Subject: Delta feed cord for our rack power unit

We build power distribution units for data halls. The new unit has one universal inlet, and the way a cord joins its supply to the inlet's pins tells the unit what supply it has. We need the cord for delta supplies: a detachable 60 A cord with a blue IEC 60309-2 plug, three phases and earth, at one end and a round locking connector at the other. We expect to take 10,000 a year.

It carries 48 A continuously at 200 to 240 V, in air of up to 45 °C, and spans 2.5 m. Earth must touch first at both ends and part last if the cord is torn out. No finger may reach live metal in a loose connector.

The outlet takes three 8 mm pins and a 10 mm earth pin on a 36.5 mm circle. Its keyway is at 6 o'clock and its earth at 9 o'clock. Its lid hooks onto the plug, and mating takes up to 275 N. The mated pair must be IP44.

Our inlet takes a 34.6 mm nose with five keys. Seven 3.6 mm pins stand on a 25.2 mm circle round an earth pin, and reach 16 mm behind the connector's face. Six are lettered A to F, clockwise on the connector's face; AB, CD and EF each feed one outlet bank, and the seventh is spare. Three bayonet grooves outside draw the connector in by 4 mm in a sixth of a turn.

One technician swaps the cord from a ladder, without tools. Please stay under 6 kg, with the plug under 310 mm long and the connector under 180 mm long and 65 mm wide. The cable must stand a 200 N pull at either end, and the locked connector a 200 N hand leaning on its rear.

We aim at a works cost of 130 dollars. The maker moulds plastics and turns small metal parts. Its toolroom cannot build unscrewing moulds, and assembly is by hand.

---

**Three phases into six pins**

Each bank sits across two phases, so a pin carries 48 / √3 = 27.7 A. With phases X, Y and Z, pins A and E take X, C and F take Y, and B and D take Z. Every phase must therefore divide in two.

A cable with six power cores would avoid the division. It would be a special cable, though, with two cores under every phase pin. At 130 dollars I want a stock cable, so I choose four cores of 6 AWG (13.3 mm²) and divide each phase inside the connector. Over 3 m a core at 20 °C has 0.0172 × 3 / 13.3 = 3.9 mΩ, so three lose 27 W at 48 A. At 8 AWG (8.4 mm²) they would lose 42 W.

Each phase core meets two 6 mm² leads in a crimped butt splice. The leads run at 27.7 / 6 = 4.6 A/mm². They lie bundled in a closed shell in warm air, so I buy them rated for 125 °C.

The three splices lie side by side, 65° apart round the axis. One behind another, they would add two 30 mm lengths to a 161 mm connector and break the 180 mm limit.

**Opening the plug where it is wired**

The pins sit in a carrier 70 mm across, which cannot pass through the 55.6 mm bore of the grip's waist. The plug therefore opens in front of the grip: a blue front housing with shroud and key, and a grey body behind it. Wiring is done in the open, with the body slid back along the cable.

A threaded joint here would twist the seal and leave the body's lid lug at no fixed angle to the key. Three axial screws draw the halves together instead. Their uneven places let the body go on one way only.

Within the length limit, the body has 71 mm between the lid lug and the flare for a hand to pull on.

**Holding four pins against 275 N**

Each brass pin has a 15 mm head with a flat, held between the carrier and a cap with 0.3 mm of play. The flat keeps the terminal screws facing outward.

On insertion the heads push the cap, which pulls on one central screw in the carrier's post. The post has about 31 mm² round the thread, so it sees 275 / 31 = 9 MPa. The carrier then bears on eight ribs in the body. On withdrawal the load passes through a ledge in the housing to the three joint screws, about 92 N each.

Two M5 screws pinch each ferruled core. The wire bore is 2.5 mm off centre, which leaves 5.5 mm of thread; a central bore would leave 3 mm.

**Keeping splashes out of the plug**

A 3 mm O-ring is squeezed to 2.4 mm between housing and spigot, which is 20%. The body's flange sets that squeeze, however hard the screws are driven. At the rear, the threaded cap pushes a washer and drives a silicone grommet about 2 mm into a cone and onto the jacket. The connector stays in the dry rack and is unsealed.

**Eight contacts in a 34.6 mm nose**

Each socket is turned from half-hard tellurium copper, silver plated and slit into four tines. Copper tines bent inward would lose grip as they relax in the heat. I leave them straight and let a split ring of spring steel press them on, with an estimated 6 N each, still to be tested.

A 4 mm closed entry leads each pin in, and a 5.6 mm bore centres the 5.2 mm tines. The power sockets start 6.5 mm behind the face and the earth socket 4.5 mm. The sockets are pushed in from behind until the retainer's fingers close behind their collars. Neighbouring power collars are 4.3 mm apart.

**A sixth of a turn, felt by hand**

The coupling ring turns between the body's shoulder and the backshell, with 0.5 mm of end play. A dog stops it at both ends of its 60°, and two pawls click into notches there. A pawl 1.4 mm thick and 9.9 mm long to its nose lifts 0.5 mm, so its strain is 1.5 × 1.4 × 0.5 / 9.9² = 1.1%. The pawls are moulded with the ring, so the lock needs no separate spring.

**Cable anchors that fit a stock cable**

Stock jackets run from 25 to 28.5 mm, so both anchors adjust. In the plug, two equal jaws close through windows in the rear cap. On the connector, a bar presses the cable into a saddle. With the bar off, the saddle's teeth leave 29.2 mm, so the backshell can slide and turn over the thickest cable.

**Moulds without unscrewing cores**

The housings are PA6-GF30 V0. It insulates, and has about half the density of aluminium, which helps a technician on a ladder. At 10,000 a year, moulds pay. The carrier, its cap, the retainer, the connector body, the ring, the jaws and the bar come from straight-pull tools. The front housing needs one slide under its key. The grip, rear cap and backshell split along their axes, with cores from the ends.

The M60 and M36 threads are cut on the lathe after moulding, which the toolroom's limit demands. Since a cut thread starts at no fixed angle, a blunt screw locks each joint in one of several grooves: six on the plug and seven on the connector. The connector's screw is of polyamide, and its M3 hole is drilled and tapped after moulding.

Pins and sockets are turned and plated. The spring rings are sheared from strip and wrapped, the washer is stamped and the grommet compression moulded. Cable, leads, splices, ferrules, heat-shrink, O-ring, screws and nuts are catalogue items.

**Order of assembly**

1. Put ring and retainer on the connector body, and slide the backshell onto the cable.
2. Put the spring rings on the sockets, crimp the leads, splices and sockets, shrink the sleeves, and click the sockets in together.
3. Screw on the backshell, lock it, and fit the bar.
4. Slide rear cap, washer, grommet and plug body onto the other end.
5. Start the terminal screws in the pins, load the pins into the carrier, fit its cap, and clamp the ferruled cores.
6. Add O-ring and front housing, and join them to the body.
7. Tighten and lock the rear cap, then close the jaws.

**Check against the brief**

- Earth at 9 o'clock: met. With the key at 6 o'clock, the carrier holds the earth pin at 9 o'clock on the outlet's face. Beside the key it would not enter this outlet.
- Pin sizes and circle: met, with 8 and 10 mm pins on 36.5 mm. Draft takes the shroud from 68.5 mm at its mouth to 69.9 mm at its root, so the fit needs a gauge.
- Inlet: circle, number of keys and 60° turn are as given. The keys' angles and widths and the lugs' places are my assumption; your inlet's drawing must settle them, and with them the 4 mm draw. Draft takes the nose from 34.6 mm at its face to 35.1 mm at its root, so this fit needs a gauge too. I have put A just left of the wide key on the connector's face, with the spare between F and A; this must be checked on an inlet.
- Earth first: met, by 2 mm at both ends, or 1.7 mm with the contacts' end play against it.
- Earth last to part: to be tested. I estimate 20 mm of spare earth core in the plug against 3 mm for the phases, and 15 against 8 in the connector.
- Finger safety: met by geometry. The standard test finger's tip, rounded to 4 mm, sinks 4 − √(4² − 3.65²) = 2.4 mm into a 7.3 mm mouth, and the power sockets start 6.5 mm deep.
- Span: met. Cable cut to 3.3 m leaves about 3 m between the ends, against 2.5 m.
- Size: met. The plug is 280 mm long, the connector 161 mm long and 56.9 mm wide, against 310, 180 and 65 mm.
- Mass: about 5.1 kg by estimate, 4.2 kg of it cable; to be weighed.
- 48 A at 200 to 240 V and 45 °C: open. The cable and leads are rated for 600 V, but the US code allows a common 6 AWG SOOW cord only 45 A at 30 °C. The cable's listing must allow 48 A at 45 °C, or its cores must be thicker.
- 48 A heating, IP44, the lid's hook, the 275 N mating force and the 200 N cable pull: to be tested.
- 200 N lean: to be tested. At the very end it puts 200 × 128 mm = 26 N·m on the connector's threaded spigot, about 20 MPa. The sockets' channels thin that wall to about 1 mm in places. The thread's notch and the load on the ring's lugs have yet to be worked out.
- Lock screw in the connector: only 1.1 to 1.3 mm of plastic lies under its tip, near a live socket. Its head seats just as the tip touches, with nothing to spare for tolerances, so its seat must be raised by their sum before release; to be tested. The screw is therefore an M3 of glass-filled polyamide, where a steel one would bring a live head to the hand if the tip broke through. That costs a tapped hole, and its hold on a twisted backshell must be tested.
- Swap without tools: met at the connector, whose ring unlocks by hand in 60°. At the outlet the plug goes in and out by hand, with the mating force and the lid's hook still to be tested.
- Cost: not costed; parts and labour must still be priced against the 130 dollars. Stock cable and splices, two equal jaws, pawls moulded into the ring and lathe-cut threads serve it.

design.py (build123d, millimetres) builds the pieces and their assembly, and ends with product, the parts list, where each made piece names the folder of its shop programs. Its other words: bodies: what moves as one, the first standing still; joins: how the copies of a body hold; joints: a tree, each at 0 in the pose drawn; holds_by: the pair that keeps a setting, or hand, or load; stops: copies that meet at the end of a range; followers: pushed along until they touch; cables: drawn only; order: each copy with the way it comes from, and how far; show: about six seconds of the product at work; stands: false if it is held, hung or bolted down; along: threaded on before the wire is fixed; in_place: wound, tied or threaded where it sits; limbs: a latch, tab or flap that bends as part of its piece; yearly: how many are made in a year; spec: the ratings, loads, sizes and flows of such a product; tools: tool points with their payload. Part 1 of 2:

FILE: design.py
"""Detachable 60 A three-phase cord for a rack PDU: IEC 60309 plug, cable, splices and eight-way connector.

In both ends z runs from the mating face toward the cable, and y is up.
"""
from collections import namedtuple
from math import radians, tan

from build123d import *


DRAFT, RIB_DRAFT, SPLIT_DRAFT, SHUT_DRAFT = 0.6, 1, 1.5, 3  # on bores and threads, on ribs and pockets, across a split mould, and where steel shuts on steel
WALL, PLATE, PLAY = 3, 2.5, 0.15
ON_BASE = (Align.CENTER, Align.CENTER, Align.MIN)
SCREW_D, SCREW_PILOT, SCREW_CLEAR = 2.9, 2.5, 3.3
LOCK_D, LOCK_L, LOCK_PILOT, LOCK_GROOVE = 3.5, 6.5, 2.9, 3.4  # a blunt screw locks each housing thread, with its tip in one of several grooves
SHELL_SCREW_D, SHELL_SCREW_L = 3, 6  # the connector's lock screw is of polyamide, so that its head stays dead if its tip reaches a live socket
CAP_LOCK_SEAT, SHELL_LOCK_SEAT = LOCK_L - 0.1, SHELL_SCREW_L

# Plug face to IEC 60309-2, 60/63 A, 3P+E, 9 h: with the key at 6 o'clock, earth enters the outlet's face at 9 o'clock
PIN_CIRCLE, PHASE_D, EARTH_D, EARTH_AT, TIP_R = 36.5, 8, 10, 180, 1.5
PHASE_L, EARTH_L = 66.5, 68.5  # earth makes first
SHROUD_D, SHROUD_BORE, SHROUD_L = 68.5, 62.8, 66
KEY_W, KEY_TOP, KEY_L = 7.6, 41, 15.5
COLLAR_D, COLLAR_L = 90, 17
FLOOR_Z, JOINT_Z = SHROUD_L + WALL, SHROUD_L + COLLAR_L
SPIGOT_D, JOINT_BOSS, JOINT_LUG = 77.6, 7, 4
JOINT_SCREWS = {30: 42, 150: 42, 270: 44.7}  # degrees: radius; uneven, so that the body goes on one way only
GASKET_BORE, GASKET_CORD, GROOVE_H = 71, 3, 2.4

# Contact insert
CARRIER_D, CARRIER_H, STOP_RIBS = 70, COLLAR_L - 2 * PLAY, 8
TOOTH_W, TOOTH_H, TOOTH_R = 3, 2, 33.2  # a tooth of the housing sets the earth's clock position
HEAD_D, HEAD_L, HEAD_FLAT, SLEEVE_WALL = 15, 28, 6.5, 1.8
WIRE_BORE, WIRE_DEPTH, WIRE_OFFSET = 7, 17, 2.5
TERMINAL_D, TERMINAL_L, TERMINALS_Z = 5, 8, (16, 23)
FERRULE_D, FERRULE_L = 6.2, 15
POST_H, COVER_D, COVER_H, WELL_D = 14, 56, 17.3, 7.6
DOWEL_D, DOWEL_R, DOWEL_L = 3.6, 23.5, 4  # two dowels keep the cap from turning and cocking the pins

# Plug body, from its flange
SPIGOT_L = COLLAR_L - WALL - GROOVE_H
BELL_D, WAIST_D, WAIST_Z, FLARE_D, FLARE_Z, FLARE_END = 78, 61.4, 102.5, 79, 113, 128
LUG_TOP, LUG_FROM, LUG_TO = 48.2, 12, 42
NECK_THREAD, NECK_Z, BODY_L, NECK_GROOVES = 60, 137, 157, 6
SEAT_D, SEAT_Z, THROAT_D, THROAT_Z = 40, 150, 29.4, 142
GROMMET_L, WASHER_D, WASHER_BORE, WASHER_T = 16.5, 57, 29, 1.5

# Rear cap, from its front, and its jaws
CAP_Z, CAP_D, CAP_L, CAP_DEPTH, CROWN_Z, CROWN_RIBS = JOINT_Z + NECK_Z, 67, 60, 23.5, 45.5, 8
CAP_LOCK_Z, CAP_LOCK_TIP, JAW_Z, WINDOW_W = 12, 28.3, 35, 14.8
JAW_W, JAW_TOP, JAW_EAR, JAW_SEAT, JAW_SPAN = 16, 33.5, 24, 20.5, 52

# Cable, 4 x 6 AWG; the branch leads are 6 mm2, for 600 V and 125 C
CABLE_D, JACKET_BORE, CORE_D, CORE_R, LEAD_D, BITE = 26, 20.4, 7.8, 5.6, 4.4, 0.8
PLUG_L, PLUG_STRIP, CONNECTOR_STRIP = CAP_Z + CAP_L, 205, 143
SPLICE_D, SPLICE_BORE, SPLICE_L, SPLICE_R, SPLICE_Z, SPLICE_STEP, SHRINK_OVER = 8, 5.4, 30, 10.6, 86, 65, 5
COIL_R, COIL_Y, COIL_Z, COIL_PITCH, COIL_TURNS = 5.6, -6.2, 62, 48, 1.5  # the earth's spare length lies under the splices

# Pin map. On the outlet's face X, Y and Z follow earth clockwise; sockets A to F run clockwise on the connector's face, and AB, CD and EF each feed a bank
PHASES = "ZYX"  # in the order of pins and splices
LEADS = [("X", 1, 2), ("Z", -1, 6), ("Y", 1, -4), ("Z", 1, 0), ("X", -1, 0), ("Y", -1, -1)]  # A to F: phase, side of the splice, outward bow where leads cross
LEAD_EASE, LEAD_STRAIGHT = 13, 2  # a lead runs straight out of its barrel, and eases into its bends

NOSE_D, NOSE_L, SILO_CIRCLE, SILO_D, SILO_MOUTH, SILOS = 34.6, 24, 25.2, 9.2, 7.3, 7
NOSE_KEYS = {0: 3, 105: 1.4, 140: 1.4, 215: 1.4, 265: 1.4}  # degrees from the top: width
MOUTH_L, FUNNEL_D, ENTRY_D, SILO_BORE = 2, 5.4, 4, 5.6  # a closed entry guides the pin and keeps a finger 4 from live metal; the bore centres the tines and limits their spread
SHOULDER_D, SHOULDER_END, LEDGE_Z, SHELL_THREAD, SHELL_BORE, SHELL_END = 40, NOSE_L + WALL, 30, 36, 30.6, 46
WEB_Z = 13  # the silos are cored round from both ends
TINE_D, SLIT_W, SLIT_L, CONTACT_DEPTH, LEAD_IN = 5.2, 0.5, 14, 15, 0.45
CONTACT_BORE, LAND_L, RAMP_L, RELIEF_D, RELIEF_L = 3.5, 2, 0.8, 3.8, 13  # a tight land and a relief behind it in place of closing the tines
SPRING_SEAT, SPRING_Z, SPRING_W, SPRING_T = 4.9, 1, 4, 0.2  # a split steel ring presses each tine onto the pin with 6 N
SPRING_R, SPRING_LEG, SPRING_ARC, SPRING_FREE = SPRING_SEAT / 2 - 0.02, 0.25, 320, 13  # it is formed so many degrees further than it sits
STOP_L, STOP_H, BARREL_L, CRIMP_DEPTH, SIGHT_D = 3, 0.7, 12, 10, 1.5
POWER_SOCKET, EARTH_SOCKET = (23.5, 5.2, 3.5), (25.5, 7, 5.5)  # reach, crimp barrel, its bore; earth makes first
FINGER_L, FINGER_W, FINGER_T, FINGER_RAMP, RETAINER_D = SHELL_END - LEDGE_Z - STOP_L - 2 * PLAY, 4.2, 1.2, 3, 34.1
TAB_W, TABS = 3, (1, 3, 5)  # tabs in these gaps between the silos centre the retainer

# Bayonet, drawn locked: in a sixth of a turn three lugs climb 4 in the inlet's grooves and run onto a flat
RING_D, RING_Z, RING_L, RING_BAND, RING_RIBS, RING_BORE = 44, 11, 24, 5, 24, 40.3
RING_TURN, RING_LUGS, RING_LUG_W, RING_LUG_R, RING_LUG_Z, RING_LUG_L = 60, 3, 8.5, 19, 1.5, 3.5
FLANGE_Z, POINTER_AT = SHOULDER_END + 0.1 - RING_Z, 180  # when locked, a pointer on the ring meets the inlet's mark
DOG_ARC = 12  # a dog of the body stops the ring at both ends of its turn
PAWL_R, PAWL_T, PAWL_ROOT, PAWL_TIP = 18.2, 1.4, -21, 13  # two pawls in the flange, from and to so many degrees
DETENT_AT, DETENT_R, DETENT_H = 9, 1.4, 0.5  # their noses click into the body, open and locked

# Backshell and cable clamp
BACK_Z, BACK_D, BACK_REAR_D, BACK_L, BACK_BORE = 30.5, 39, 39.6, 118, 32.6  # the backshell's front face keeps the ring captive
SHELL_LOCK_Z, SHELL_LOCK_TIP = 40, 16.7
CLAMP_Z, CLAMP_SPAN, CLAMP_BOSS, CLAMP_W, EARS_W = 124, 44, 9, 8.6, 56.9
EAR_TOP, EAR_T, BAR_GAP, BAR_TOP, BAR_T, SADDLE_H, PILOT_END = 2, 4.8, 1.8, 12.5, 5.5, 17.5, 8
PASSAGE_D = 30.8  # with the bar off, the saddle's teeth clear the thickest cable and the shell turns freely
CABLE_DROP = (PASSAGE_D - CABLE_D) / 2  # the bar presses the cable down into the saddle

GATE_FLAT = 0.5  # sinks a gate's scar clear of the neighbour

# Threads, from where they start to where they end; cut after moulding in place of unscrewing cores
Thread = namedtuple("Thread", "male d pitch start end")
THREADS = {
    "Plug body": Thread(True, NECK_THREAD, 1.5, BODY_L, NECK_Z + 2.5),
    "Rear cap": Thread(False, NECK_THREAD, 1.5, 4.5, CAP_DEPTH - 3),
    "Connector body": Thread(True, SHELL_THREAD, 1.5, SHELL_END, BACK_Z + 2),
    "Backshell": Thread(False, SHELL_THREAD, 1.5, 2.5, SHELL_END - BACK_Z),
}

AXIS_Z = JOINT_SCREWS[270] + JOINT_BOSS / 2
PLUG = Plane((0, 0, AXIS_Z), x_dir=(-1, 0, 0), z_dir=(0, 1, 0)).location
CONNECTOR = Pos(-197.5, -54.5) * Rot(0, 0, 43) * PLUG * Rot(0, 0, -2)
LOOP = [(-60, 377, 35), (-135, 431, 35), (-220, 458, 35), (-300, 430, 36), (-355, 340, 40), (-367, 230, 44), (-342, 125, 48)]


def lean(length, angle=DRAFT):
    return length * tan(radians(angle))


def spin(points, mode=Mode.ADD, start=0, end=360):
    """Revolves an outline of (r, z) or (r, z, corner radius) about z."""
    with BuildSketch(Plane.XZ.rotated((0, 0, start))) as half:
        Polygon(*[p[:2] for p in points], align=None)
        for r, z, radius in (p for p in points if len(p) > 2):
            fillet(half.vertices().sort_by_distance((r, z))[0], radius)
    return revolve(half.sketch, revolution_arc=end - start, mode=mode)


def peg(d, root, tip, mode=Mode.ADD):
    """A drafted boss or core pin along z, d across at its root."""
    with Locations(Location((0, 0, root), (180 * (tip < root), 0, 0))):
        Cone(d / 2, d / 2 - lean(abs(tip - root)), abs(tip - root), align=ON_BASE, mode=mode)


def crest(thread):
    """The radius of the plain bore in which an inside thread is cut."""
    return thread.d / 2 - 0.54 * thread.pitch


def tapped(piece, mouth, floor):
    """The outline of a piece's threaded bore: lead-in, thread and plain run-out."""
    thread = THREADS[piece]
    r = thread.d / 2
    return [(r + 0.35, mouth), (r + 0.25, thread.start), (r, thread.start), (r, thread.end), (crest(thread), thread.end), (crest(thread) - lean(abs(floor - thread.end)), floor)]


def facing_front(z):
    return Plane((0, 0, z), x_dir=(1, 0, 0), z_dir=(0, 0, -1))


def level(y, way):
    """A plane at height y that looks up (1) or down (-1); its own y runs along z."""
    return Plane((0, y, 0), x_dir=(-way, 0, 0), z_dir=(0, way, 0))


def poles(radius=PIN_CIRCLE / 2):
    return PolarLocations(radius, 4, EARTH_AT)


def silos():
    return PolarLocations(SILO_CIRCLE / 2, SILOS, 90 - 180 / SILOS)


def gaps(radius):
    """The places between the silos."""
    return PolarLocations(radius, SILOS, 90).locations


def joint_screws(inward=0):
    return [Rot(0, 0, angle) * Pos(radius - inward, 0) for angle, radius in JOINT_SCREWS.items()]


def dowels():
    return PolarLocations(DOWEL_R, 2, 45)


def lock_grooves(count, angle, tip, z, start, end):
    """Grooves across a thread, from its free end; at z their floors lie at the radius of the lock screw's tip."""
    with BuildSketch(facing_front(start)) as section:
        with PolarLocations(tip - lean(start - z), count, -angle):
            Rectangle(WALL, LOCK_GROOVE + lean(start - end), align=(Align.MIN, Align.CENTER))
    extrude(section.sketch, start - end, taper=DRAFT, mode=Mode.SUBTRACT)


def head_outline(grow):
    with BuildSketch() as outline:
        Circle(HEAD_D / 2 + grow)
        split(bisect_by=Plane.YZ.offset(HEAD_FLAT + grow), keep=Keep.BOTTOM)
    return outline.sketch


def make_front_housing():
    throat, collar, seat, rim = SHROUD_BORE / 2 - lean(SHROUD_L), COLLAR_D / 2, SPIGOT_D / 2 + 0.1, FLOOR_Z + 5
    with BuildPart() as key:
        with BuildSketch():
            with Locations((0, KEY_W / 2 - KEY_TOP)):
                Circle(KEY_W / 2)
            Polygon((-KEY_W / 2, KEY_W / 2 - KEY_TOP), (KEY_W / 2, KEY_W / 2 - KEY_TOP), (KEY_W / 2 + 0.2, -32), (-KEY_W / 2 - 0.2, -32), align=None)
        extrude(amount=KEY_L)
        with BuildSketch(level(-KEY_TOP, 1)):  # cored from below
            with Locations((0, KEY_L / 2)):
                SlotOverall(KEY_L - 2 * PLATE, 3.4, rotation=90)
        extrude(amount=KEY_TOP - SHROUD_D / 2 - 0.5, taper=SPLIT_DRAFT, mode=Mode.SUBTRACT)
    with BuildPart() as housing:
        with Locations(joint_screws()[-1]):
            peg(JOINT_BOSS, JOINT_Z, SHROUD_L + 0.6)
        spin([(0, SHROUD_L), (collar - PLATE - lean(COLLAR_L), SHROUD_L), (collar - PLATE, JOINT_Z), (0, JOINT_Z)], Mode.SUBTRACT)
        spin([(SHROUD_BORE / 2, 0, 0.8), (SHROUD_D / 2, 0, 0.6), (SHROUD_D / 2 + lean(SHROUD_L), SHROUD_L, 0.6), (collar - lean(COLLAR_L), SHROUD_L, 0.4), (collar, JOINT_Z),
              (collar - PLATE - 0.1, JOINT_Z), (collar - PLATE - 0.1 - lean(COLLAR_L), FLOOR_Z), (seat + 1.9, FLOOR_Z), (seat + 1.8, rim), (seat - 1, rim), (seat - 1, FLOOR_Z),
              (throat + lean(WALL), FLOOR_Z), (throat, SHROUD_L)])
        add(key.part)
        with Locations(*joint_screws(inward=1)):
            peg(JOINT_BOSS - 0.6, FLOOR_Z, JOINT_Z)
        with Locations(*joint_screws()):
            peg(SCREW_PILOT, JOINT_Z, FLOOR_Z, Mode.SUBTRACT)
        peg(2 * (seat + lean(COLLAR_L - WALL)), JOINT_Z, FLOOR_Z, Mode.SUBTRACT)  # takes the body's spigot and the gasket
        with Locations((0, TOOTH_R, FLOOR_Z)):
            Box(TOOTH_W, TOOTH_W, TOOTH_H, align=ON_BASE)
    return housing.part


def make_contact_carrier():
    r, rim, top, shelf = SHROUD_BORE / 2 - lean(SHROUD_L) - PLAY, CARRIER_D / 2, POST_H - 1, 2 * WALL + 0.3
    with BuildPart() as carrier:
        spin([(0, 0), (r - 0.1, 0, 0.5), (r, WALL), (rim - lean(CARRIER_H, RIB_DRAFT), WALL, 0.5), (rim, CARRIER_H), (rim - 1.8, CARRIER_H), (rim - 2.3, shelf, 0.3),
              (r - 1.5, shelf, 0.5), (r - 2.5, WALL), (0, WALL)])
        with Locations((0, TOOTH_R + PLAY, WALL)):
            Box(TOOTH_W + PLAY, TOOTH_W + 4 * PLAY, TOOTH_H + PLAY, align=ON_BASE, mode=Mode.SUBTRACT)
        with BuildSketch(Plane.XY.offset(WALL)):
            with poles():
                add(head_outline(PLAY + SLEEVE_WALL + lean(top - WALL, RIB_DRAFT)))
        extrude(amount=top - WALL, taper=RIB_DRAFT)
        for angle in (45, 135):  # walls between the poles
            with BuildSketch(Plane.XY.offset(WALL)):
                Rectangle(CARRIER_D - 2, 1.6, rotation=angle)
            extrude(amount=top - WALL - 1, taper=RIB_DRAFT)
        with BuildSketch(facing_front(top)):
            with poles():
                add(head_outline(PLAY + lean(top - WALL, RIB_DRAFT)))
        extrude(amount=top - WALL, taper=RIB_DRAFT, mode=Mode.SUBTRACT)
        with dowels():
            peg(DOWEL_D + 2 * lean(POST_H - WALL), WALL, POST_H + DOWEL_L)
        peg(7.4, WALL, POST_H)
        peg(2.9, POST_H, PLATE, Mode.SUBTRACT)
        for place, d in zip(poles().locations, (EARTH_D, PHASE_D, PHASE_D, PHASE_D)):
            with Locations(place):
                Cone(d / 2 + PLAY, d / 2 + 0.5, WALL, align=ON_BASE, mode=Mode.SUBTRACT)
    return carrier.part


def make_carrier_cap():
    top, slot_end = COVER_H + PLATE, WALL + TERMINALS_Z[-1] - POST_H + TERMINAL_D / 2 + 0.8
    with BuildPart() as cap:
        with BuildSketch(facing_front(COVER_H)):
            with poles():
                add(head_outline(PLAY + SLEEVE_WALL + lean(COVER_H, RIB_DRAFT)))
        extrude(amount=COVER_H, taper=RIB_DRAFT)
        with BuildSketch():
            with poles():
                add(head_outline(PLAY + lean(COVER_H, RIB_DRAFT)))
        extrude(amount=COVER_H, taper=RIB_DRAFT, mode=Mode.SUBTRACT)
        with BuildSketch():  # the key reaches the terminal screws through these slots
            with poles(PIN_CIRCLE / 2 + HEAD_FLAT + 1):
                Rectangle(5, TERMINAL_D + 1)
        extrude(amount=slot_end, taper=RIB_DRAFT, mode=Mode.SUBTRACT)
        spin([(0, COVER_H), (COVER_D / 2, COVER_H), (COVER_D / 2, top, 0.8), (0, top)])
        peg(WELL_D + 2 * SLEEVE_WALL, COVER_H, 0)
        peg(WELL_D, top, PLATE, Mode.SUBTRACT)
        Cylinder(1.95, 2 * PLATE, mode=Mode.SUBTRACT)
        with dowels():
            peg(2 * DOWEL_D, COVER_H, 0)
            peg(DOWEL_D + PLAY, 0, top, Mode.SUBTRACT)
        with poles(PIN_CIRCLE / 2 - WIRE_OFFSET):  # funnels for the cores
            peg(13.4, top, top + 4)
            with Locations((0, 0, COVER_H)):
                Cone(CORE_D / 2 + 0.4, CORE_D / 2 + 1.5, PLATE + 4, align=ON_BASE, mode=Mode.SUBTRACT)
    return cap.part


def plug_pin(d, length):
    with BuildPart() as pin:
        spin([(0, -length), (d / 2, -length, TIP_R), (d / 2, 0, 0.4), (HEAD_D / 2 - 0.4, 0), (HEAD_D / 2, 0.4), (HEAD_D / 2, HEAD_L), (0, HEAD_L)])
        split(bisect_by=Plane.YZ.offset(HEAD_FLAT), keep=Keep.BOTTOM)
        with Locations((-WIRE_OFFSET, 0, HEAD_L)):
            Hole(WIRE_BORE / 2, WIRE_DEPTH)
        with BuildSketch(Plane.YZ.offset(-WIRE_OFFSET)):
            with Locations(*[(0, z) for z in TERMINALS_Z]):
                Circle(TERMINAL_D / 2)
        extrude(amount=HEAD_D, mode=Mode.SUBTRACT)
    return pin.part


def make_phase_pin():
    return plug_pin(PHASE_D, PHASE_L)


def make_earth_pin():
    return plug_pin(EARTH_D, EARTH_L)


def make_plug_body():
    spigot, bell, waist, flare, neck, seat = (d / 2 for d in (SPIGOT_D, BELL_D, WAIST_D, FLARE_D, NECK_THREAD, SEAT_D))
    with BuildPart() as panels:  # a raised tongue on each side of the grip
        spin([(0, 26), (34.9, 26), (33.5, 82), (0, 82)])
        with BuildSketch(Plane.YZ):
            Polygon((-38, 22), (38, 22), (38, 32), (19, 43), (9.5, 80), (-9.5, 80), (-19, 43), (-38, 32), align=None)
        extrude(amount=bell, both=True, taper=3, mode=Mode.INTERSECT)
    with BuildPart() as stops:  # ribs that trap the carrier
        with BuildSketch(facing_front(30)):
            with PolarLocations(CARRIER_D / 2, STOP_RIBS, 180 / STOP_RIBS):
                Rectangle(5.2, 2.4)
        extrude(amount=30, taper=DRAFT)
        spin([(0, 0), (spigot - 2, 0), (bell - 2.5, LUG_FROM + 1), (32.8, 30), (0, 30)], Mode.INTERSECT)
    with BuildPart() as body:
        spin([(0, -SPIGOT_L), (spigot - lean(SPIGOT_L), -SPIGOT_L, 0.4), (spigot, 0), (COLLAR_D / 2 - 0.5, 0), (COLLAR_D / 2 - 0.5, 1.6), (bell, JOINT_LUG - 0.4), (bell, LUG_FROM + 1),
              (35, 27), (33.3, 33), (32.3, 72, 900), (waist, WAIST_Z, 2), (flare, FLARE_Z, 0.8), (flare - 1, 121), (flare - 1.6, 121.6), (flare - 2.4, FLARE_END),
              (flare - 4.2, FLARE_END), (flare - 4.4, FLARE_Z - 1.5), (waist + 1.5, WAIST_Z + 5.5), (waist, WAIST_Z + 5.5), (neck + 0.3, NECK_Z), (neck, NECK_Z),
              (neck - lean(BODY_L - NECK_Z), BODY_L - 0.6), (neck - 0.8, BODY_L), (0, BODY_L)])
        add(panels.part)
        with BuildSketch(Plane.YZ):  # the outlet's lid hooks behind this lug
            Polygon((32, LUG_FROM), (bell - 0.3, LUG_FROM), (LUG_TOP - 0.3, LUG_TO - PLATE), (LUG_TOP - 0.3, LUG_TO - 1), (32, LUG_TO - 1), align=None)
        extrude(amount=2, both=True, taper=SPLIT_DRAFT)
        with BuildSketch(Plane.YZ):
            Polygon((32, LUG_TO - PLATE), (LUG_TOP, LUG_TO - PLATE), (LUG_TOP, LUG_TO), (32, LUG_TO), align=None)
        extrude(amount=3.2, both=True, taper=SPLIT_DRAFT)
        with BuildSketch():  # lugs for the joint's screws
            for x, y, _ in (place.position for place in joint_screws()):
                with Locations(Pos(x, y) * Rot(0, 0, 90 if y < 0 else 180 * (x > 0))):
                    Circle(JOINT_BOSS / 2 - 0.5 * (y > 0))
                    Rectangle(JOINT_BOSS + 1, JOINT_BOSS - (y > 0), align=(Align.MIN, Align.CENTER))
        extrude(amount=JOINT_LUG)
        with Locations(*joint_screws()):
            Cylinder(SCREW_CLEAR / 2, 2 * JOINT_LUG, mode=Mode.SUBTRACT)
        spin([(0, -SPIGOT_L), (spigot - 3.1, -SPIGOT_L), (spigot - 3.4, LUG_FROM + 1), (32.3, 26.5), (30.7, 33), (29.7, 72), (waist - 2.9, WAIST_Z),
              (neck - 3.8, BODY_L - WALL, 1), (seat + PLATE + 0.1, BODY_L - WALL, 1), (seat + PLATE, SEAT_Z - 1.2), (THROAT_D / 2 + 1.7, THROAT_Z), (THROAT_D / 2, THROAT_Z),
              (THROAT_D / 2, THROAT_Z + 2), (seat, SEAT_Z), (seat + 0.1, BODY_L), (0, BODY_L)], Mode.SUBTRACT)
        add(stops.part)
        lock_grooves(NECK_GROOVES, 90, CAP_LOCK_TIP, NECK_Z + CAP_LOCK_Z, BODY_L, NECK_Z - 3)  # their ends show before the cap
    return body.part

def make_grommet():
    bore = CABLE_D / 2 - 0.4
    with BuildPart() as grommet:
        spin([(bore, 0, 0.5), (THROAT_D / 2 + 0.5, 0), (SEAT_D / 2, 5.5, 1), (SEAT_D / 2, GROMMET_L), (bore, GROMMET_L)])
    return grommet.part

def make_support_washer():
    with BuildPart() as washer:
        with BuildSketch():
            Circle(WASHER_D / 2)
            Circle(WASHER_BORE / 2, mode=Mode.SUBTRACT)
        extrude(amount=WASHER_T)
    return washer.part


def jaw_window():
    with BuildPart() as window:
        with BuildSketch(Plane.YZ):
            flare = lean(CAP_D, SPLIT_DRAFT)
            Polygon(*[(y, JAW_Z + side * (WINDOW_W / 2 + flare * bool(y))) for side in (-1, 1) for y in (side * CAP_D, 0, -side * CAP_D)], align=None)
        extrude(amount=CAP_D, both=True)
    return window.part


def make_rear_cap():
    r, hole, window = CAP_D / 2, THROAT_D / 2, jaw_window()
    with BuildPart() as cap:
        spin([(r - 0.5, 0), (r + 4, 4), (r + 4, 5.4), (r, 5.8), (r, JAW_Z), (r + 1.5, JAW_Z), (r + 1.5, CROWN_Z), (r - 1.8, CROWN_Z), (r - 2, CAP_L, 0.8),
              (r - 4.3, CAP_L, 0.8), (r - 4.5, CROWN_Z + 0.5, 1), (hole + 0.2, CROWN_Z + 0.5, 1.5), (hole, JAW_Z), (hole + 0.2, CAP_DEPTH), *reversed(tapped("Rear cap", 0, CAP_DEPTH))])
        add(window, mode=Mode.SUBTRACT)
        with BuildSketch(Plane.XY.offset(JAW_Z)):  # two posts guide the clamp screws and carry the crown
            Polygon((19, 0), (19.2, -1.8), (r - 4, -2), (r - 3.7, -6.5), (r, -6.5), (r, 6.5), (r - 3.7, 6.5), (r - 4, 2), (19.2, 1.8), align=None)
            mirror(about=Plane.YZ)
            Circle(r - 0.3, mode=Mode.INTERSECT)
        extrude(amount=WINDOW_W / 2 + 0.5, both=True)
        with BuildSketch(level(0, 1)):
            with Locations((-JAW_SPAN / 2, JAW_Z), (JAW_SPAN / 2, JAW_Z)):
                Circle(2.3)
        extrude(amount=WALL, both=True, mode=Mode.SUBTRACT)
        with BuildSketch(Plane.XY.offset(CROWN_Z)):
            with PolarLocations(r - 1.7, CROWN_RIBS, 180 / CROWN_RIBS):
                Rectangle(3, 3)
        extrude(amount=CAP_L - CROWN_Z - 0.8, taper=DRAFT)
        with Locations(level(0, 1) * Pos(0, CAP_LOCK_Z)):
            peg(10, r - 1, r + 4.5)
            peg(2 * LOCK_D + 0.2, r + 4.5, CAP_LOCK_TIP + CAP_LOCK_SEAT, Mode.SUBTRACT)
            peg(LOCK_PILOT, CAP_LOCK_TIP + CAP_LOCK_SEAT, CAP_LOCK_TIP, Mode.SUBTRACT)
    return cap.part


def jaw_outline(skin=0):
    end = JAW_SPAN / 2 + JAW_W / 2
    with BuildSketch() as outline:
        with BuildLine():
            ThreePointArc((-end, JAW_EAR - skin), (0, JAW_TOP - skin), (end, JAW_EAR - skin))
            Polyline((end, JAW_EAR - skin), (end, 0), (-end, 0), (-end, JAW_EAR - skin))
        make_face()
    return outline.sketch


def make_clamp_jaw():
    under, lip, ends = JAW_SEAT - WALL, 7, [(-JAW_SPAN / 2, 0), (JAW_SPAN / 2, 0)]
    with BuildPart() as channel:
        with BuildSketch(level(0, 1)):
            RectangleRounded(JAW_SPAN - 12, JAW_W - 6, 1.5)
        extrude(amount=JAW_TOP, taper=DRAFT)
        extrude(jaw_outline(WALL), JAW_W, both=True, mode=Mode.INTERSECT)
    with BuildPart() as jaw:
        with BuildSketch(level(JAW_TOP, -1)):
            SlotCenterToCenter(JAW_SPAN, JAW_W)
        extrude(amount=JAW_TOP - lip, taper=SPLIT_DRAFT)
        with BuildSketch():
            add(jaw_outline())
            for side in (-1, 1):
                Polygon(*[(side * x, y) for x, y in [(11, 0), (JAW_SPAN, 0), (JAW_SPAN, under), (18, under)][::side]], align=None, mode=Mode.SUBTRACT)
            Circle(CABLE_D / 2 - BITE, mode=Mode.SUBTRACT)
        extrude(amount=JAW_W, both=True, mode=Mode.INTERSECT)
        add(channel.part, mode=Mode.SUBTRACT)
        with BuildSketch(level(JAW_TOP, -1)):  # takes the head of an M4 screw, or holds its nut
            with Locations(*ends):
                RegularPolygon(3.72, 6, major_radius=False)
        extrude(amount=JAW_TOP - JAW_SEAT, taper=DRAFT, mode=Mode.SUBTRACT)
        with BuildSketch(level(under, 1)):
            with Locations(*ends):
                Circle(2.25)
        extrude(amount=WALL, mode=Mode.SUBTRACT)
    return jaw.part


def make_connector_body():
    nose, thread, bore, web, silo = NOSE_D / 2, SHELL_THREAD / 2, SHELL_BORE / 2, WEB_Z + 2, SILO_D + 2 * lean(WEB_Z)
    shoulder, tip, dog = SHOULDER_D / 2, thread - lean(SHELL_END - SHOULDER_END), 270 + RING_TURN / 2
    with BuildPart() as body:
        spin([(nose - 1.1, 0), (nose, 0), (nose + lean(NOSE_L), NOSE_L), (shoulder, NOSE_L), (shoulder, SHOULDER_END), (thread, SHOULDER_END), (tip, SHELL_END - 0.5),
              (tip - 0.5, SHELL_END), (bore + lean(SHELL_END - LEDGE_Z), SHELL_END), (bore - lean(LEDGE_Z - web), web), (0, web), (0, WEB_Z), (nose - 1.1 - lean(WEB_Z), WEB_Z)])
        with PolarLocations(RING_LUG_R - 2 * PLAY, RING_LUGS, 270):  # flats let the ring's lugs pass
            Box(WALL, SHOULDER_D, 2 * SHELL_END, align=(Align.MIN, Align.CENTER, Align.CENTER), mode=Mode.SUBTRACT)
        spin([(thread - 1, SHOULDER_END), (shoulder, SHOULDER_END), (shoulder, SHOULDER_END + WALL), (thread - 1, SHOULDER_END + WALL)], start=dog - DOG_ARC / 2, end=dog + DOG_ARC / 2)
        for angle, width in NOSE_KEYS.items():
            with BuildSketch(facing_front(NOSE_L)):
                with PolarLocations(nose + 0.2, 1, -90 - angle):
                    Rectangle(1.4, width + 2 * lean(NOSE_L))
            extrude(amount=NOSE_L - 0.5, taper=DRAFT)
        for places, (reach, barrel, _) in SOCKET_KINDS:
            with Locations(*places):
                peg(silo, WEB_Z, 0)
                peg(silo, web, LEDGE_Z)
                add(silo_way(entry_end(reach)), mode=Mode.SUBTRACT)
                peg(barrel + 2 * STOP_H + 4 * PLAY, SHELL_END, LEDGE_Z, Mode.SUBTRACT)  # lets the collar pass
        for angle in (pawl + turn for pawl in (DETENT_AT, 180 - DETENT_AT) for turn in (0, RING_TURN)):  # notches for the pawls
            with PolarLocations(thread + DETENT_R - DETENT_H, 1, angle):
                peg(2 * (DETENT_R + 0.03 + lean(SHELL_END - SHOULDER_END)), SHELL_END, SHOULDER_END, Mode.SUBTRACT)
        lock_grooves(SILOS, 180, SHELL_LOCK_TIP, SHELL_LOCK_Z, SHELL_END, SHELL_LOCK_Z - WALL)
        with Locations(*[Pos(0, 0, SHELL_END) * gaps(bore + 0.7)[k] for k in TABS]):
            Box(1, TAB_W, PLATE - 2 * PLAY, align=ON_BASE)
    return body.part


def entry_end(reach):
    return LEDGE_Z - reach - 2 * PLAY


def silo_way(lip):
    """The mouth, the closed entry behind it, and the socket's bore."""
    mouth, bore = SILO_MOUTH / 2, SILO_BORE / 2
    with BuildPart() as way:
        spin([(0, 0), (mouth, 0), (mouth - 0.1, MOUTH_L), (FUNNEL_D / 2, MOUTH_L), (ENTRY_D / 2, lip - 0.8), (ENTRY_D / 2, lip), (bore, lip), (bore + lean(LEDGE_Z - lip), LEDGE_Z), (0, LEDGE_Z)])
    return way.part


def socket(reach, barrel, crimp):
    stop, end, land, relief, tine, seat = barrel / 2 + STOP_H, STOP_L + BARREL_L, CONTACT_BORE / 2, RELIEF_D / 2, TINE_D / 2, SPRING_SEAT / 2
    bore = [(0, CONTACT_DEPTH), (land, CONTACT_DEPTH), (land, RELIEF_L), (relief, RELIEF_L - RAMP_L), (relief, LAND_L + RAMP_L), (land, LAND_L), (land, LEAD_IN), (land + LEAD_IN, 0)]
    tines = [(tine - 0.1, 0), (tine, 0.1), (tine, SPRING_Z), (seat, SPRING_Z), (seat, SPRING_Z + SPRING_W + PLAY), (tine, SPRING_Z + SPRING_W + PLAY)]
    with BuildPart() as contact:
        spin([*[(r, depth - reach) for r, depth in bore + tines], (tine, 0), (stop, 0), (stop, STOP_L), (barrel / 2, STOP_L), (barrel / 2, end), (crimp / 2 + 0.3, end), (crimp / 2, end - 0.3),
              (crimp / 2, end - CRIMP_DEPTH), (0, end - CRIMP_DEPTH)])
        with BuildSketch(Plane.XY.offset(-reach)):
            Rectangle(2 * TINE_D, SLIT_W)
            Rectangle(SLIT_W, 2 * TINE_D)
        extrude(amount=SLIT_L, mode=Mode.SUBTRACT)
        with BuildSketch(Plane.YZ):  # shows that the strands are home, and lets the plating bath through
            with Locations((0, end - CRIMP_DEPTH + SIGHT_D)):
                Circle(SIGHT_D / 2)
        extrude(amount=barrel, mode=Mode.SUBTRACT)
    return contact.part


def make_power_socket():
    return socket(*POWER_SOCKET)


def make_earth_socket():
    return socket(*EARTH_SOCKET)


def make_contact_spring():
    r = SPRING_R + SPRING_T
    with BuildPart() as spring:
        spin([(SPRING_R, 0), (r, 0), (r, SPRING_W), (SPRING_R, SPRING_W)], start=-90, end=SPRING_ARC - 90)
        extrude(spring.faces().sort_by(SortBy.AREA)[:2], SPRING_LEG)
    return spring.part


def finger_way(barrel):
    """The way through the retainer and between a pair of fingers, whose ramps the collar meets only at their tips."""
    mouth = barrel / 2 + STOP_H + 0.1
    with BuildPart() as way:
        spin([(0, -FINGER_L), (barrel / 2 + 0.1, -FINGER_L), (mouth, FINGER_RAMP - FINGER_L), (mouth + lean(FINGER_L), PLATE), (0, PLATE)])
    return way.part


def finger_pair(barrel):
    """Two fingers, still joined across the socket's way."""
    root = barrel / 2 + STOP_H + FINGER_T + 0.2
    with BuildPart() as pair:
        spin([(0, -FINGER_L), (root - lean(FINGER_L, SPLIT_DRAFT), -FINGER_L), (root, 0), (0, 0)])
        with BuildSketch(facing_front(0)):
            Rectangle(FINGER_W, 3 * barrel)
        extrude(amount=FINGER_L, taper=SHUT_DRAFT, mode=Mode.INTERSECT)
    return pair.part


def make_contact_retainer():
    with BuildPart() as retainer:
        peg(RETAINER_D, 0, PLATE)
        split(bisect_by=Plane.ZX.offset(RETAINER_D / 2 - GATE_FLAT), keep=Keep.BOTTOM)
        with Locations(*[gaps(SHELL_BORE / 2 + 0.1)[k] for k in TABS]):
            Box(WALL, TAB_W + PLAY, PLATE, align=(Align.MIN, Align.CENTER, Align.MIN), mode=Mode.SUBTRACT)
        for places, (_, barrel, _) in SOCKET_KINDS:
            with Locations(*places):
                add(finger_pair(barrel))
                add(finger_way(barrel), mode=Mode.SUBTRACT)
    return retainer.part


def lug_prisms(outline, inner):
    """An outline of (x, z), drawn outward from that radius at each of the ring's lugs."""
    with BuildPart() as prism:
        with BuildSketch(Plane.XZ.offset(inner)):
            Polygon(*[(-x, z) for x, z in reversed(outline)], align=None)
        extrude(amount=RING_BORE / 2 + 0.8 - inner, dir=(0, -1, 0))
    return [place * prism.part for place in PolarLocations(0, RING_LUGS).locations]


def lug_windows(inner):
    """The lugs' backs are cored through the flange; each is flat, with a ramp at its leading end."""
    w, back = RING_LUG_W / 2 + 0.1, RING_LUG_Z + RING_LUG_L
    side = w + lean(RING_L - back, 2.1)
    return lug_prisms([(-w, back), (w / 3, back), (w, back - 0.7), (side, RING_L), (-side, RING_L)], inner)


def make_coupling_ring():
    r, bore, hole, rear, w = RING_D / 2, RING_BORE / 2, SHELL_THREAD / 2 + PLAY, FLANGE_Z + WALL, RING_LUG_W / 2
    mouth, back, travel = bore + lean(FLANGE_Z), RING_LUG_Z + RING_LUG_L, (RING_TURN + DOG_ARC) / 2
    with BuildPart() as windows:
        add(lug_windows(hole - 2))
        for start, end in [(PAWL_ROOT, PAWL_TIP + 5), (175 - PAWL_TIP, 180 - PAWL_ROOT), (270 - travel, 270 + travel)]:
            spin([(hole - 1, FLANGE_Z - 1), (r, FLANGE_Z - 1), (r, RING_L), (hole - 1, RING_L)], start=start, end=end)
        spin([(0, rear), (r, rear), (r, RING_L), (0, RING_L)])
        peg(2 * (mouth + lean(RING_L - RING_LUG_Z)), RING_L, RING_LUG_Z, Mode.INTERSECT)
    with BuildPart() as pawls:
        with BuildSketch(Plane.XY.offset(FLANGE_Z + 0.2)):
            with PolarLocations(SHELL_THREAD / 2 + DETENT_R - DETENT_H, 1, DETENT_AT):
                Circle(DETENT_R)
            Circle(PAWL_R + PAWL_T / 2, mode=Mode.INTERSECT)
        extrude(amount=WALL - 0.2)
        spin([(PAWL_R, FLANGE_Z + 0.2), (PAWL_R + PAWL_T, FLANGE_Z + 0.2), (PAWL_R + PAWL_T, rear), (PAWL_R, rear)], start=PAWL_ROOT - 2, end=PAWL_TIP)
        mirror(about=Plane.YZ)
    with BuildPart() as ring:
        spin([(mouth, 0), (r - lean(RING_L), 0, 0.8), (r, RING_L), (hole, RING_L), (hole, FLANGE_Z), (bore, FLANGE_Z)])
        add(lug_prisms([(0.3 - w, RING_LUG_Z + 0.7), (-w / 3, RING_LUG_Z), (w - 0.3, RING_LUG_Z), (w, back + 0.2), (-w, back + 0.2)], RING_LUG_R))
        add(windows.part, mode=Mode.SUBTRACT)
        add(pawls.part)
        with BuildSketch(facing_front(RING_L)):
            with PolarLocations(r - 0.35, RING_RIBS):
                Rectangle(1.2, 1.2)
            with PolarLocations(r, 1, POINTER_AT):
                Rectangle(2, 3.5)
        extrude(amount=RING_L - RING_BAND, taper=DRAFT)
    return ring.part


def cable_grip(d):
    """The passage through saddle or bar, with two teeth that bite the jacket."""
    r = d / 2
    teeth = [p for z in (-1.8, 1.8) for p in [(r, z - 1.2), (r - BITE, z - 0.3), (r - BITE, z + 0.3), (r, z + 1.2)]]
    with BuildPart() as grip:
        spin([(0, BACK_L - CLAMP_Z), (r, BACK_L - CLAMP_Z), *teeth, (r, CLAMP_BOSS), (0, CLAMP_BOSS)])
    return grip.part


def clamp_pockets(y, floor, z, width, radius):
    """Two pockets that core a half of the clamp from its back, down to an even wall."""
    with BuildPart() as pockets:
        with BuildSketch(level(y, 1 if floor > y else -1)):
            with Locations((-CLAMP_SPAN / 4 - 1, z), (CLAMP_SPAN / 4 + 1, z)):
                RectangleRounded(13, width, 1.2)
        extrude(amount=abs(y - floor), taper=RIB_DRAFT)
        with Locations((0, 0, z)):
            Cylinder(radius, 2 * width, mode=Mode.SUBTRACT)
    return pockets.part


def make_backshell():
    bore, seat, ear = BACK_BORE / 2, SHELL_END + PLATE - BACK_Z, (EARS_W - CLAMP_SPAN) / 2
    bosses, wall_z = [(-CLAMP_SPAN / 2, CLAMP_Z), (CLAMP_SPAN / 2, CLAMP_Z)], BACK_L - PLATE
    with BuildPart() as shell:
        spin([(0, 0), (BACK_D / 2, 0), (BACK_REAR_D / 2, BACK_L - 0.8, 1), (PASSAGE_D / 2, BACK_L), (0, BACK_L)])
        with BuildSketch(level(EAR_TOP, -1)):
            with Locations(*bosses):
                Circle(ear)
            with Locations((0, BACK_L - 12)):
                Rectangle(BACK_D - 1, 2)
            make_hull()
            Rectangle(PASSAGE_D + 0.2, 3 * CLAMP_Z, mode=Mode.SUBTRACT)
        extrude(amount=EAR_T)
        with BuildSketch(level(0, -1)):
            with Locations((0, CLAMP_Z + CLAMP_W / 2)):
                Rectangle(CLAMP_SPAN, CLAMP_Z + CLAMP_W / 2 - wall_z - 1, align=(Align.CENTER, Align.MAX))
        extrude(amount=SADDLE_H, taper=SPLIT_DRAFT)
        with Locations(*[level(0, -1) * Pos(*p) for p in bosses]):
            peg(CLAMP_BOSS, 0, SADDLE_H)
            peg(4.6, SADDLE_H, PILOT_END, Mode.SUBTRACT)
            peg(SCREW_PILOT, -EAR_TOP, PILOT_END, Mode.SUBTRACT)
        add(clamp_pockets(-SADDLE_H, EAR_TOP - WALL, CLAMP_Z - 2, 6.5, PASSAGE_D / 2 + 1.8), mode=Mode.SUBTRACT)
        with Locations((0, 0, CLAMP_Z)):
            add(cable_grip(PASSAGE_D), mode=Mode.SUBTRACT)
        with Locations(SHELL_LOCK):
            peg(2 * LOCK_D + 1, SHELL_LOCK_TIP, SHELL_LOCK_TIP + SHELL_LOCK_SEAT)
            Cylinder(SHELL_SCREW_D / 2, SHELL_LOCK_TIP + SHELL_LOCK_SEAT, align=ON_BASE, mode=Mode.SUBTRACT)  # tapped after moulding
        spin([(0, 0), *tapped("Backshell", 0, seat), (bore, seat), (PASSAGE_D / 2, BACK_L), (0, BACK_L)], Mode.SUBTRACT)
    return shell.part


def make_clamp_bar():
    """Built about the cable's axis."""
    under, top, arch = EAR_TOP + BAR_GAP + CABLE_DROP, BAR_TOP + CABLE_DROP, CABLE_D / 2 + BAR_T
    with BuildPart() as bar:
        with BuildSketch(level(under, 1)):
            Rectangle(CLAMP_SPAN, CLAMP_W)
        extrude(amount=arch, taper=SPLIT_DRAFT)
        with BuildSketch():
            Circle(arch)
            Rectangle(CLAMP_SPAN, 2 * top)
        extrude(amount=CLAMP_W, both=True, mode=Mode.INTERSECT)
        with Locations(*[level(0, 1) * Pos(x, 0) for x in (-CLAMP_SPAN / 2, CLAMP_SPAN / 2)]):
            peg(CLAMP_BOSS, under, top)
            peg(SCREW_CLEAR + 0.2, top, under, Mode.SUBTRACT)
        add(clamp_pockets(arch, under + PLATE, 0, 3, arch - 1.3), mode=Mode.SUBTRACT)
        add(cable_grip(CABLE_D), mode=Mode.SUBTRACT)
    return bar.part


def sleeve(d, wall, length):
    with BuildPart() as tube:
        spin([(d / 2 - wall, 0), (d / 2, 0), (d / 2, length), (d / 2 - wall, length)])
    return tube.part


def make_splice_sleeve():
    r, bore = SPLICE_D / 2, SPLICE_BORE / 2
    with BuildPart() as splice:
        spin([(bore + 0.5, 0), (r, 0), (r, SPLICE_L), (bore + 0.5, SPLICE_L), (bore, SPLICE_L - 0.8), (bore, 0.8)])
        with Locations(Plane.YZ * Pos(0, SPLICE_L / 2)):
            peg(2 * SIGHT_D, 0, r, Mode.SUBTRACT)
            peg(SIGHT_D, -bore - 0.5, 0)  # the wire stop
    return splice.part


def make_ferrule():
    return sleeve(FERRULE_D, 0.2, FERRULE_L)


def make_heat_shrink():
    r, wall = SPLICE_D / 2 - 0.12, 0.7  # still tight as shrunk
    inside = [(LEAD_D, -SHRINK_OVER), (LEAD_D, -1.5), (r, 0), (r, SPLICE_L), (CORE_D / 2 + 0.2, SPLICE_L + 1), (CORE_D / 2 + 0.2, SPLICE_L + SHRINK_OVER)]
    with BuildPart() as shrink:
        spin([*inside, *[(x + wall, z) for x, z in reversed(inside)]])
    return shrink.part


def cable_path():
    a, b = [(PLUG * Pos(0, 0, z)).position for z in (PLUG_STRIP, PLUG_L)]
    c, d = [(CONNECTOR * Pos(0, -CABLE_DROP, z)).position for z in (BACK_Z + CLAMP_Z + CLAMP_BOSS, CONNECTOR_STRIP)]
    with BuildLine() as path:
        Line(a, b)
        Spline(b, *LOOP, c, tangents=((b - a).normalized(), (d - c).normalized()), tangent_scalars=(1, 1))
        Line(c, d)
    return path.wire()


def make_cable():
    path = cable_path()
    with BuildPart() as jacket:
        with BuildSketch(Plane(PLUG * Pos(0, 0, PLUG_STRIP))):
            Circle(CABLE_D / 2)
            Circle(JACKET_BORE / 2, mode=Mode.SUBTRACT)
        sweep(path=path)
    return jacket.part


def make_gasket():
    with BuildPart() as gasket:
        Torus((GASKET_BORE + GASKET_CORD) / 2, GASKET_CORD / 2)
    return gasket.part


def tapping_screw(length, d=SCREW_D, tip=0.2):
    head, high = 0.95 * d, 0.83 * d
    with BuildPart() as screw:
        spin([(0, -length), (tip * d / 2, -length), (d / 2, 0.8 * d - length), (d / 2, 0), (head, 0), (head, high, 0.45 * d), (0, high)])
        with BuildSketch(facing_front(high)):
            Rectangle(d, 0.25 * d)
            Rectangle(0.25 * d, d)
        extrude(amount=d / 2, mode=Mode.SUBTRACT)
    return screw.part


def socket_screw(outline, top, key):
    with BuildPart() as screw:
        spin(outline)
        with BuildSketch(facing_front(top)):
            RegularPolygon(key / 2, 6, major_radius=False)
        extrude(amount=2.2, mode=Mode.SUBTRACT)
    return screw.part


def make_terminal_screw():
    r = TERMINAL_D / 2
    return socket_screw([(0, -TERMINAL_L), (r - 0.6, -TERMINAL_L), (r, 0.6 - TERMINAL_L), (r, 0), (0, 0)], 0, 2.5)


def make_jaw_screw():
    return socket_screw([(0, -50), (2, -50), (2, 0), (3.5, 0), (3.5, 4, 0.4), (0, 4)], 4, 3)


def make_shell_lock_screw():
    r, end = SHELL_SCREW_D / 2, -SHELL_SCREW_L
    return socket_screw([(0, end), (r - 0.3, end), (r, end + 0.3), (r, 0), (2.75, 0), (2.75, 3, 0.3), (0, 3)], 3, 2.5)

def make_jaw_nut():
    with BuildPart() as nut:
        with BuildSketch():
            RegularPolygon(3.5, 6, major_radius=False)
            Circle(2, mode=Mode.SUBTRACT)
        extrude(amount=3.2)
        spin([(2, 3.2), (3.3, 3.2), (2.8, 5), (2, 5)])
    return nut.part


PINS = [PLUG * Pos(0, 0, FLOOR_Z) * place for place in poles().locations]  # earth, Z, Y, X
SOCKET_KINDS = [([Location()], EARTH_SOCKET), (silos().locations, POWER_SOCKET)]
SOCKETS = [CONNECTOR * Pos(0, 0, LEDGE_Z) * place for place in silos().locations]  # A to F, and a spare

SPLICES = [CONNECTOR * Rot(0, 0, 90 + k * SPLICE_STEP) * Pos(SPLICE_R, 0, SPLICE_Z) for k in (1, 0, -1)]  # Z, Y, X
SHELL_LOCK = Pos(0, 0, SHELL_LOCK_Z - BACK_Z) * Rot(0, -90, 0)
FERRULE_X = (FERRULE_D - WIRE_BORE) / 2 - WIRE_OFFSET

if __name__ == "__main__":
    body_at, cap_at, clamp_at = PLUG * Pos(0, 0, JOINT_Z), PLUG * Pos(0, 0, CAP_Z), CONNECTOR * Pos(0, 0, BACK_Z + CLAMP_Z)
    jaw_at, upright = cap_at * Pos(0, 0, JAW_Z), level(0, 1).location
    phase_pin, power_socket, jaw, splice, shrink, ferrule = make_phase_pin(), make_power_socket(), make_clamp_jaw(), make_splice_sleeve(), make_heat_shrink(), make_ferrule()
    terminal_screw, bar_screw, jaw_screw, jaw_nut = make_terminal_screw(), tapping_screw(19), make_jaw_screw(), make_jaw_nut()
    body_screw, lock_screw, spring = tapping_screw(16), tapping_screw(LOCK_L, LOCK_D, tip=0.72), make_contact_spring()
    assembly = Compound(children=[
        PLUG * make_front_housing(),  # Front housing-1
        PLUG * Pos(0, 0, FLOOR_Z + GROOVE_H / 2) * make_gasket(),  # Gasket-1
        PLUG * Pos(0, 0, SHROUD_L) * make_contact_carrier(),  # Contact carrier-1
        PINS[0] * make_earth_pin(),  # Earth pin-1
        *[place * phase_pin for place in PINS[1:]],  # Phase pin
        *[place * Pos(FERRULE_X, 0, HEAD_L - FERRULE_L) * ferrule for place in PINS],  # Ferrule
        *[place * Pos(FERRULE_X + FERRULE_D / 2 + TERMINAL_L, 0, z) * Rot(0, 90, 0) * terminal_screw for place in PINS for z in TERMINALS_Z],  # Terminal screw
        PLUG * Pos(0, 0, SHROUD_L + POST_H) * make_carrier_cap(),  # Carrier cap-1
        PLUG * Pos(0, 0, SHROUD_L + POST_H + PLATE) * tapping_screw(13, 3.5),  # Centre screw-1
        body_at * make_plug_body(),  # Plug body-1
        *[body_at * place * Pos(0, 0, JOINT_LUG) * body_screw for place in joint_screws()],  # Body lock screw
        cap_at * Pos(0, 0, CAP_DEPTH - WASHER_T - GROMMET_L) * make_grommet(),  # Grommet-1
        cap_at * Pos(0, 0, CAP_DEPTH - WASHER_T) * make_support_washer(),  # Support washer-1
        cap_at * make_rear_cap(),  # Rear cap-1
        cap_at * Pos(0, CAP_LOCK_TIP + LOCK_L, CAP_LOCK_Z) * upright * lock_screw,  # Cap lock screw-1
        *[jaw_at * Rot(0, 0, angle) * jaw for angle in (0, 180)],  # Clamp jaw
        *[jaw_at * Pos(side * JAW_SPAN / 2, JAW_SEAT) * upright * jaw_screw for side in (-1, 1)],  # Jaw screw
        *[jaw_at * Pos(side * JAW_SPAN / 2, 0) * level(-JAW_SEAT, -1).location * jaw_nut for side in (-1, 1)],  # Jaw nut
        make_cable(),  # Cable-1
        CONNECTOR * make_connector_body(),  # Connector body-1
        CONNECTOR * Pos(0, 0, RING_Z) * make_coupling_ring(),  # Coupling ring-1
        CONNECTOR * Pos(0, 0, SHELL_END) * make_contact_retainer(),  # Contact retainer-1
        CONNECTOR * Pos(0, 0, LEDGE_Z) * make_earth_socket(),  # Earth socket-1
        *[place * power_socket for place in SOCKETS],  # Power socket
        *[CONNECTOR * place * Pos(0, 0, LEDGE_Z - reach + SPRING_Z + PLAY / 2) * spring for places, (reach, _, _) in SOCKET_KINDS for place in places],  # Contact spring
        *[place * splice for place in SPLICES],  # Splice sleeve
        *[place * shrink for place in SPLICES],  # Heat shrink
        CONNECTOR * Pos(0, 0, BACK_Z) * make_backshell(),  # Backshell-1
        CONNECTOR * Pos(0, 0, BACK_Z) * SHELL_LOCK * Pos(0, 0, SHELL_LOCK_TIP + SHELL_SCREW_L) * make_shell_lock_screw(),  # Shell lock screw-1
        clamp_at * Pos(0, -CABLE_DROP) * make_clamp_bar(),  # Clamp bar-1
        *[clamp_at * Pos(side * CLAMP_SPAN / 2, BAR_TOP) * upright * bar_screw for side in (-1, 1)],  # Bar screw
    ])


def way(place, *offset, sign=1):
    """A point of a wire that runs along the z of a place."""
    point = (place * Pos(*offset)).position
    return ["cord", point, Plane(place).z_dir * sign]


def core(pole):
    """One core from its pin, through the jacket, to its splice or the earth socket."""
    path, through = cable_path(), [way(PINS[pole], -WIRE_OFFSET, 0, HEAD_L + z) for z in (0, 8)]
    if pole == 0:  # in the plug, earth has a ferrule's length of slack, and so parts last
        slack = PLUG * Rot(0, 0, EARTH_AT - 270)
        through += [way(slack, -15, -18, 130), way(slack, 14, -17, 165)]
    for k in range(25):
        run = path % (k / 24)
        section = Plane(path @ (k / 24), x_dir=Vector(0, 0, 1).cross(run), z_dir=run).location
        turn = EARTH_AT + (270 - EARTH_AT) * k / 24  # the cores' lay brings earth round to its coil in the connector
        through.append(way(section * Rot(0, 0, turn + 90 * pole), CORE_R, 0, 0))
    if pole:
        return through + [way(SPLICES[pole - 1], 0, 0, SPLICE_L + z, sign=-1) for z in (SHRINK_OVER, 0)]
    # in the connector, earth is 15 longer than its straight way, the phases 8 at most: it is strained last
    coil = CONNECTOR * Pos(0, COIL_Y, COIL_Z) * Rot(0, 0, 90) * Helix(COIL_PITCH, COIL_PITCH * COIL_TURNS, COIL_R)
    through += [["cord", coil @ (k / 12), -(coil % (k / 12))] for k in range(10, 0, -1)]
    return through + [way(CONNECTOR, 0, 0, LEDGE_Z + STOP_L + BARREL_L + z, sign=-1) for z in (6, 0)]


def branch(place, phase, side, bow):
    """A lead from its phase's splice to the socket at that place."""
    splice, barrel = SPLICES[PHASES.index(phase)] * Pos(0, side * LEAD_D / 2), place * Pos(0, 0, STOP_L + BARREL_L)
    start, end, ease = (splice * Pos(0, 0, -SHRINK_OVER)).position, (barrel * Pos(0, 0, LEAD_STRAIGHT)).position, connector.z_dir * LEAD_EASE
    path = Bezier(start, start - ease, (start + end) / 2 + Plane(place).x_dir * bow, end + ease, end)
    return [way(splice, 0, 0, 0, sign=-1), *[["cord", path @ (k / 6), path % (k / 6)] for k in range(7)], way(barrel, 0, 0, 0, sign=-1)]


def made(name, material, finish, **more):
    threads = [{"male": t.male, "d": t.d, "pitch": t.pitch, "from": [0, 0, t.start], "to": [0, 0, t.end]} for piece, t in THREADS.items() if piece == name]
    return {name: {"folder": name.lower().replace(" ", "_"), "material": material, "finish": finish, "threads": threads, **more}}


def pawl(name, side):
    """A pawl of the ring, as a limb that bends outward about its root."""
    r = PAWL_R + PAWL_T
    (x, root, _), (_, tip, _) = [(Rot(0, 0, angle) * Pos(r - PAWL_T / 2, 0)).position for angle in (PAWL_ROOT, PAWL_TIP)]
    near, far = sorted((side * (r - WALL), side * (r + 0.02)))
    return {"name": name, "of": "Coupling ring-1", "box": [[near, root + 1.2, FLANGE_Z], [far, tip + 0.5, FLANGE_Z + WALL + 0.1]],
            "at": (CONNECTOR * Pos(side * x, root, SHOULDER_END + WALL / 2)).position, "axis": -side * connector.z_dir, "range": [0, 4]}


def copies(name, count):
    return [f"{name}-{k + 1}" for k in range(count)]


def put(names, towards, travel):
    return {"put": names, "from": list(towards), "travel": travel}


SHELL = "PA6-GF30 V0"
BLUE, GREY, BLACK = "#2f8fd8 plastic", "#b4b4b0 plastic", "#262625 plastic"
plug, connector = Plane(PLUG), Plane(CONNECTOR)
SOCKET_COPIES = ["Earth socket-1", *copies("Power socket", SILOS)]
LOCK_SCREW = {"bought": f"blunt tapping screw ISO 7049 ST{LOCK_D} x {LOCK_L} F", "material": "stainless steel 304", "finish": "stainless steel", "grams": 0.8,
              "threads": [{"male": True, "d": LOCK_D, "pitch": -1.3, "from": [0, 0, 0], "to": [0, 0, -LOCK_L]}]}
CORES = ["green rubber", "red rubber", "white rubber", "black rubber"]

product = {
    "name": "IEC 60309 60 A 3P+E power cord for a rack PDU",
    "yearly": 10000,
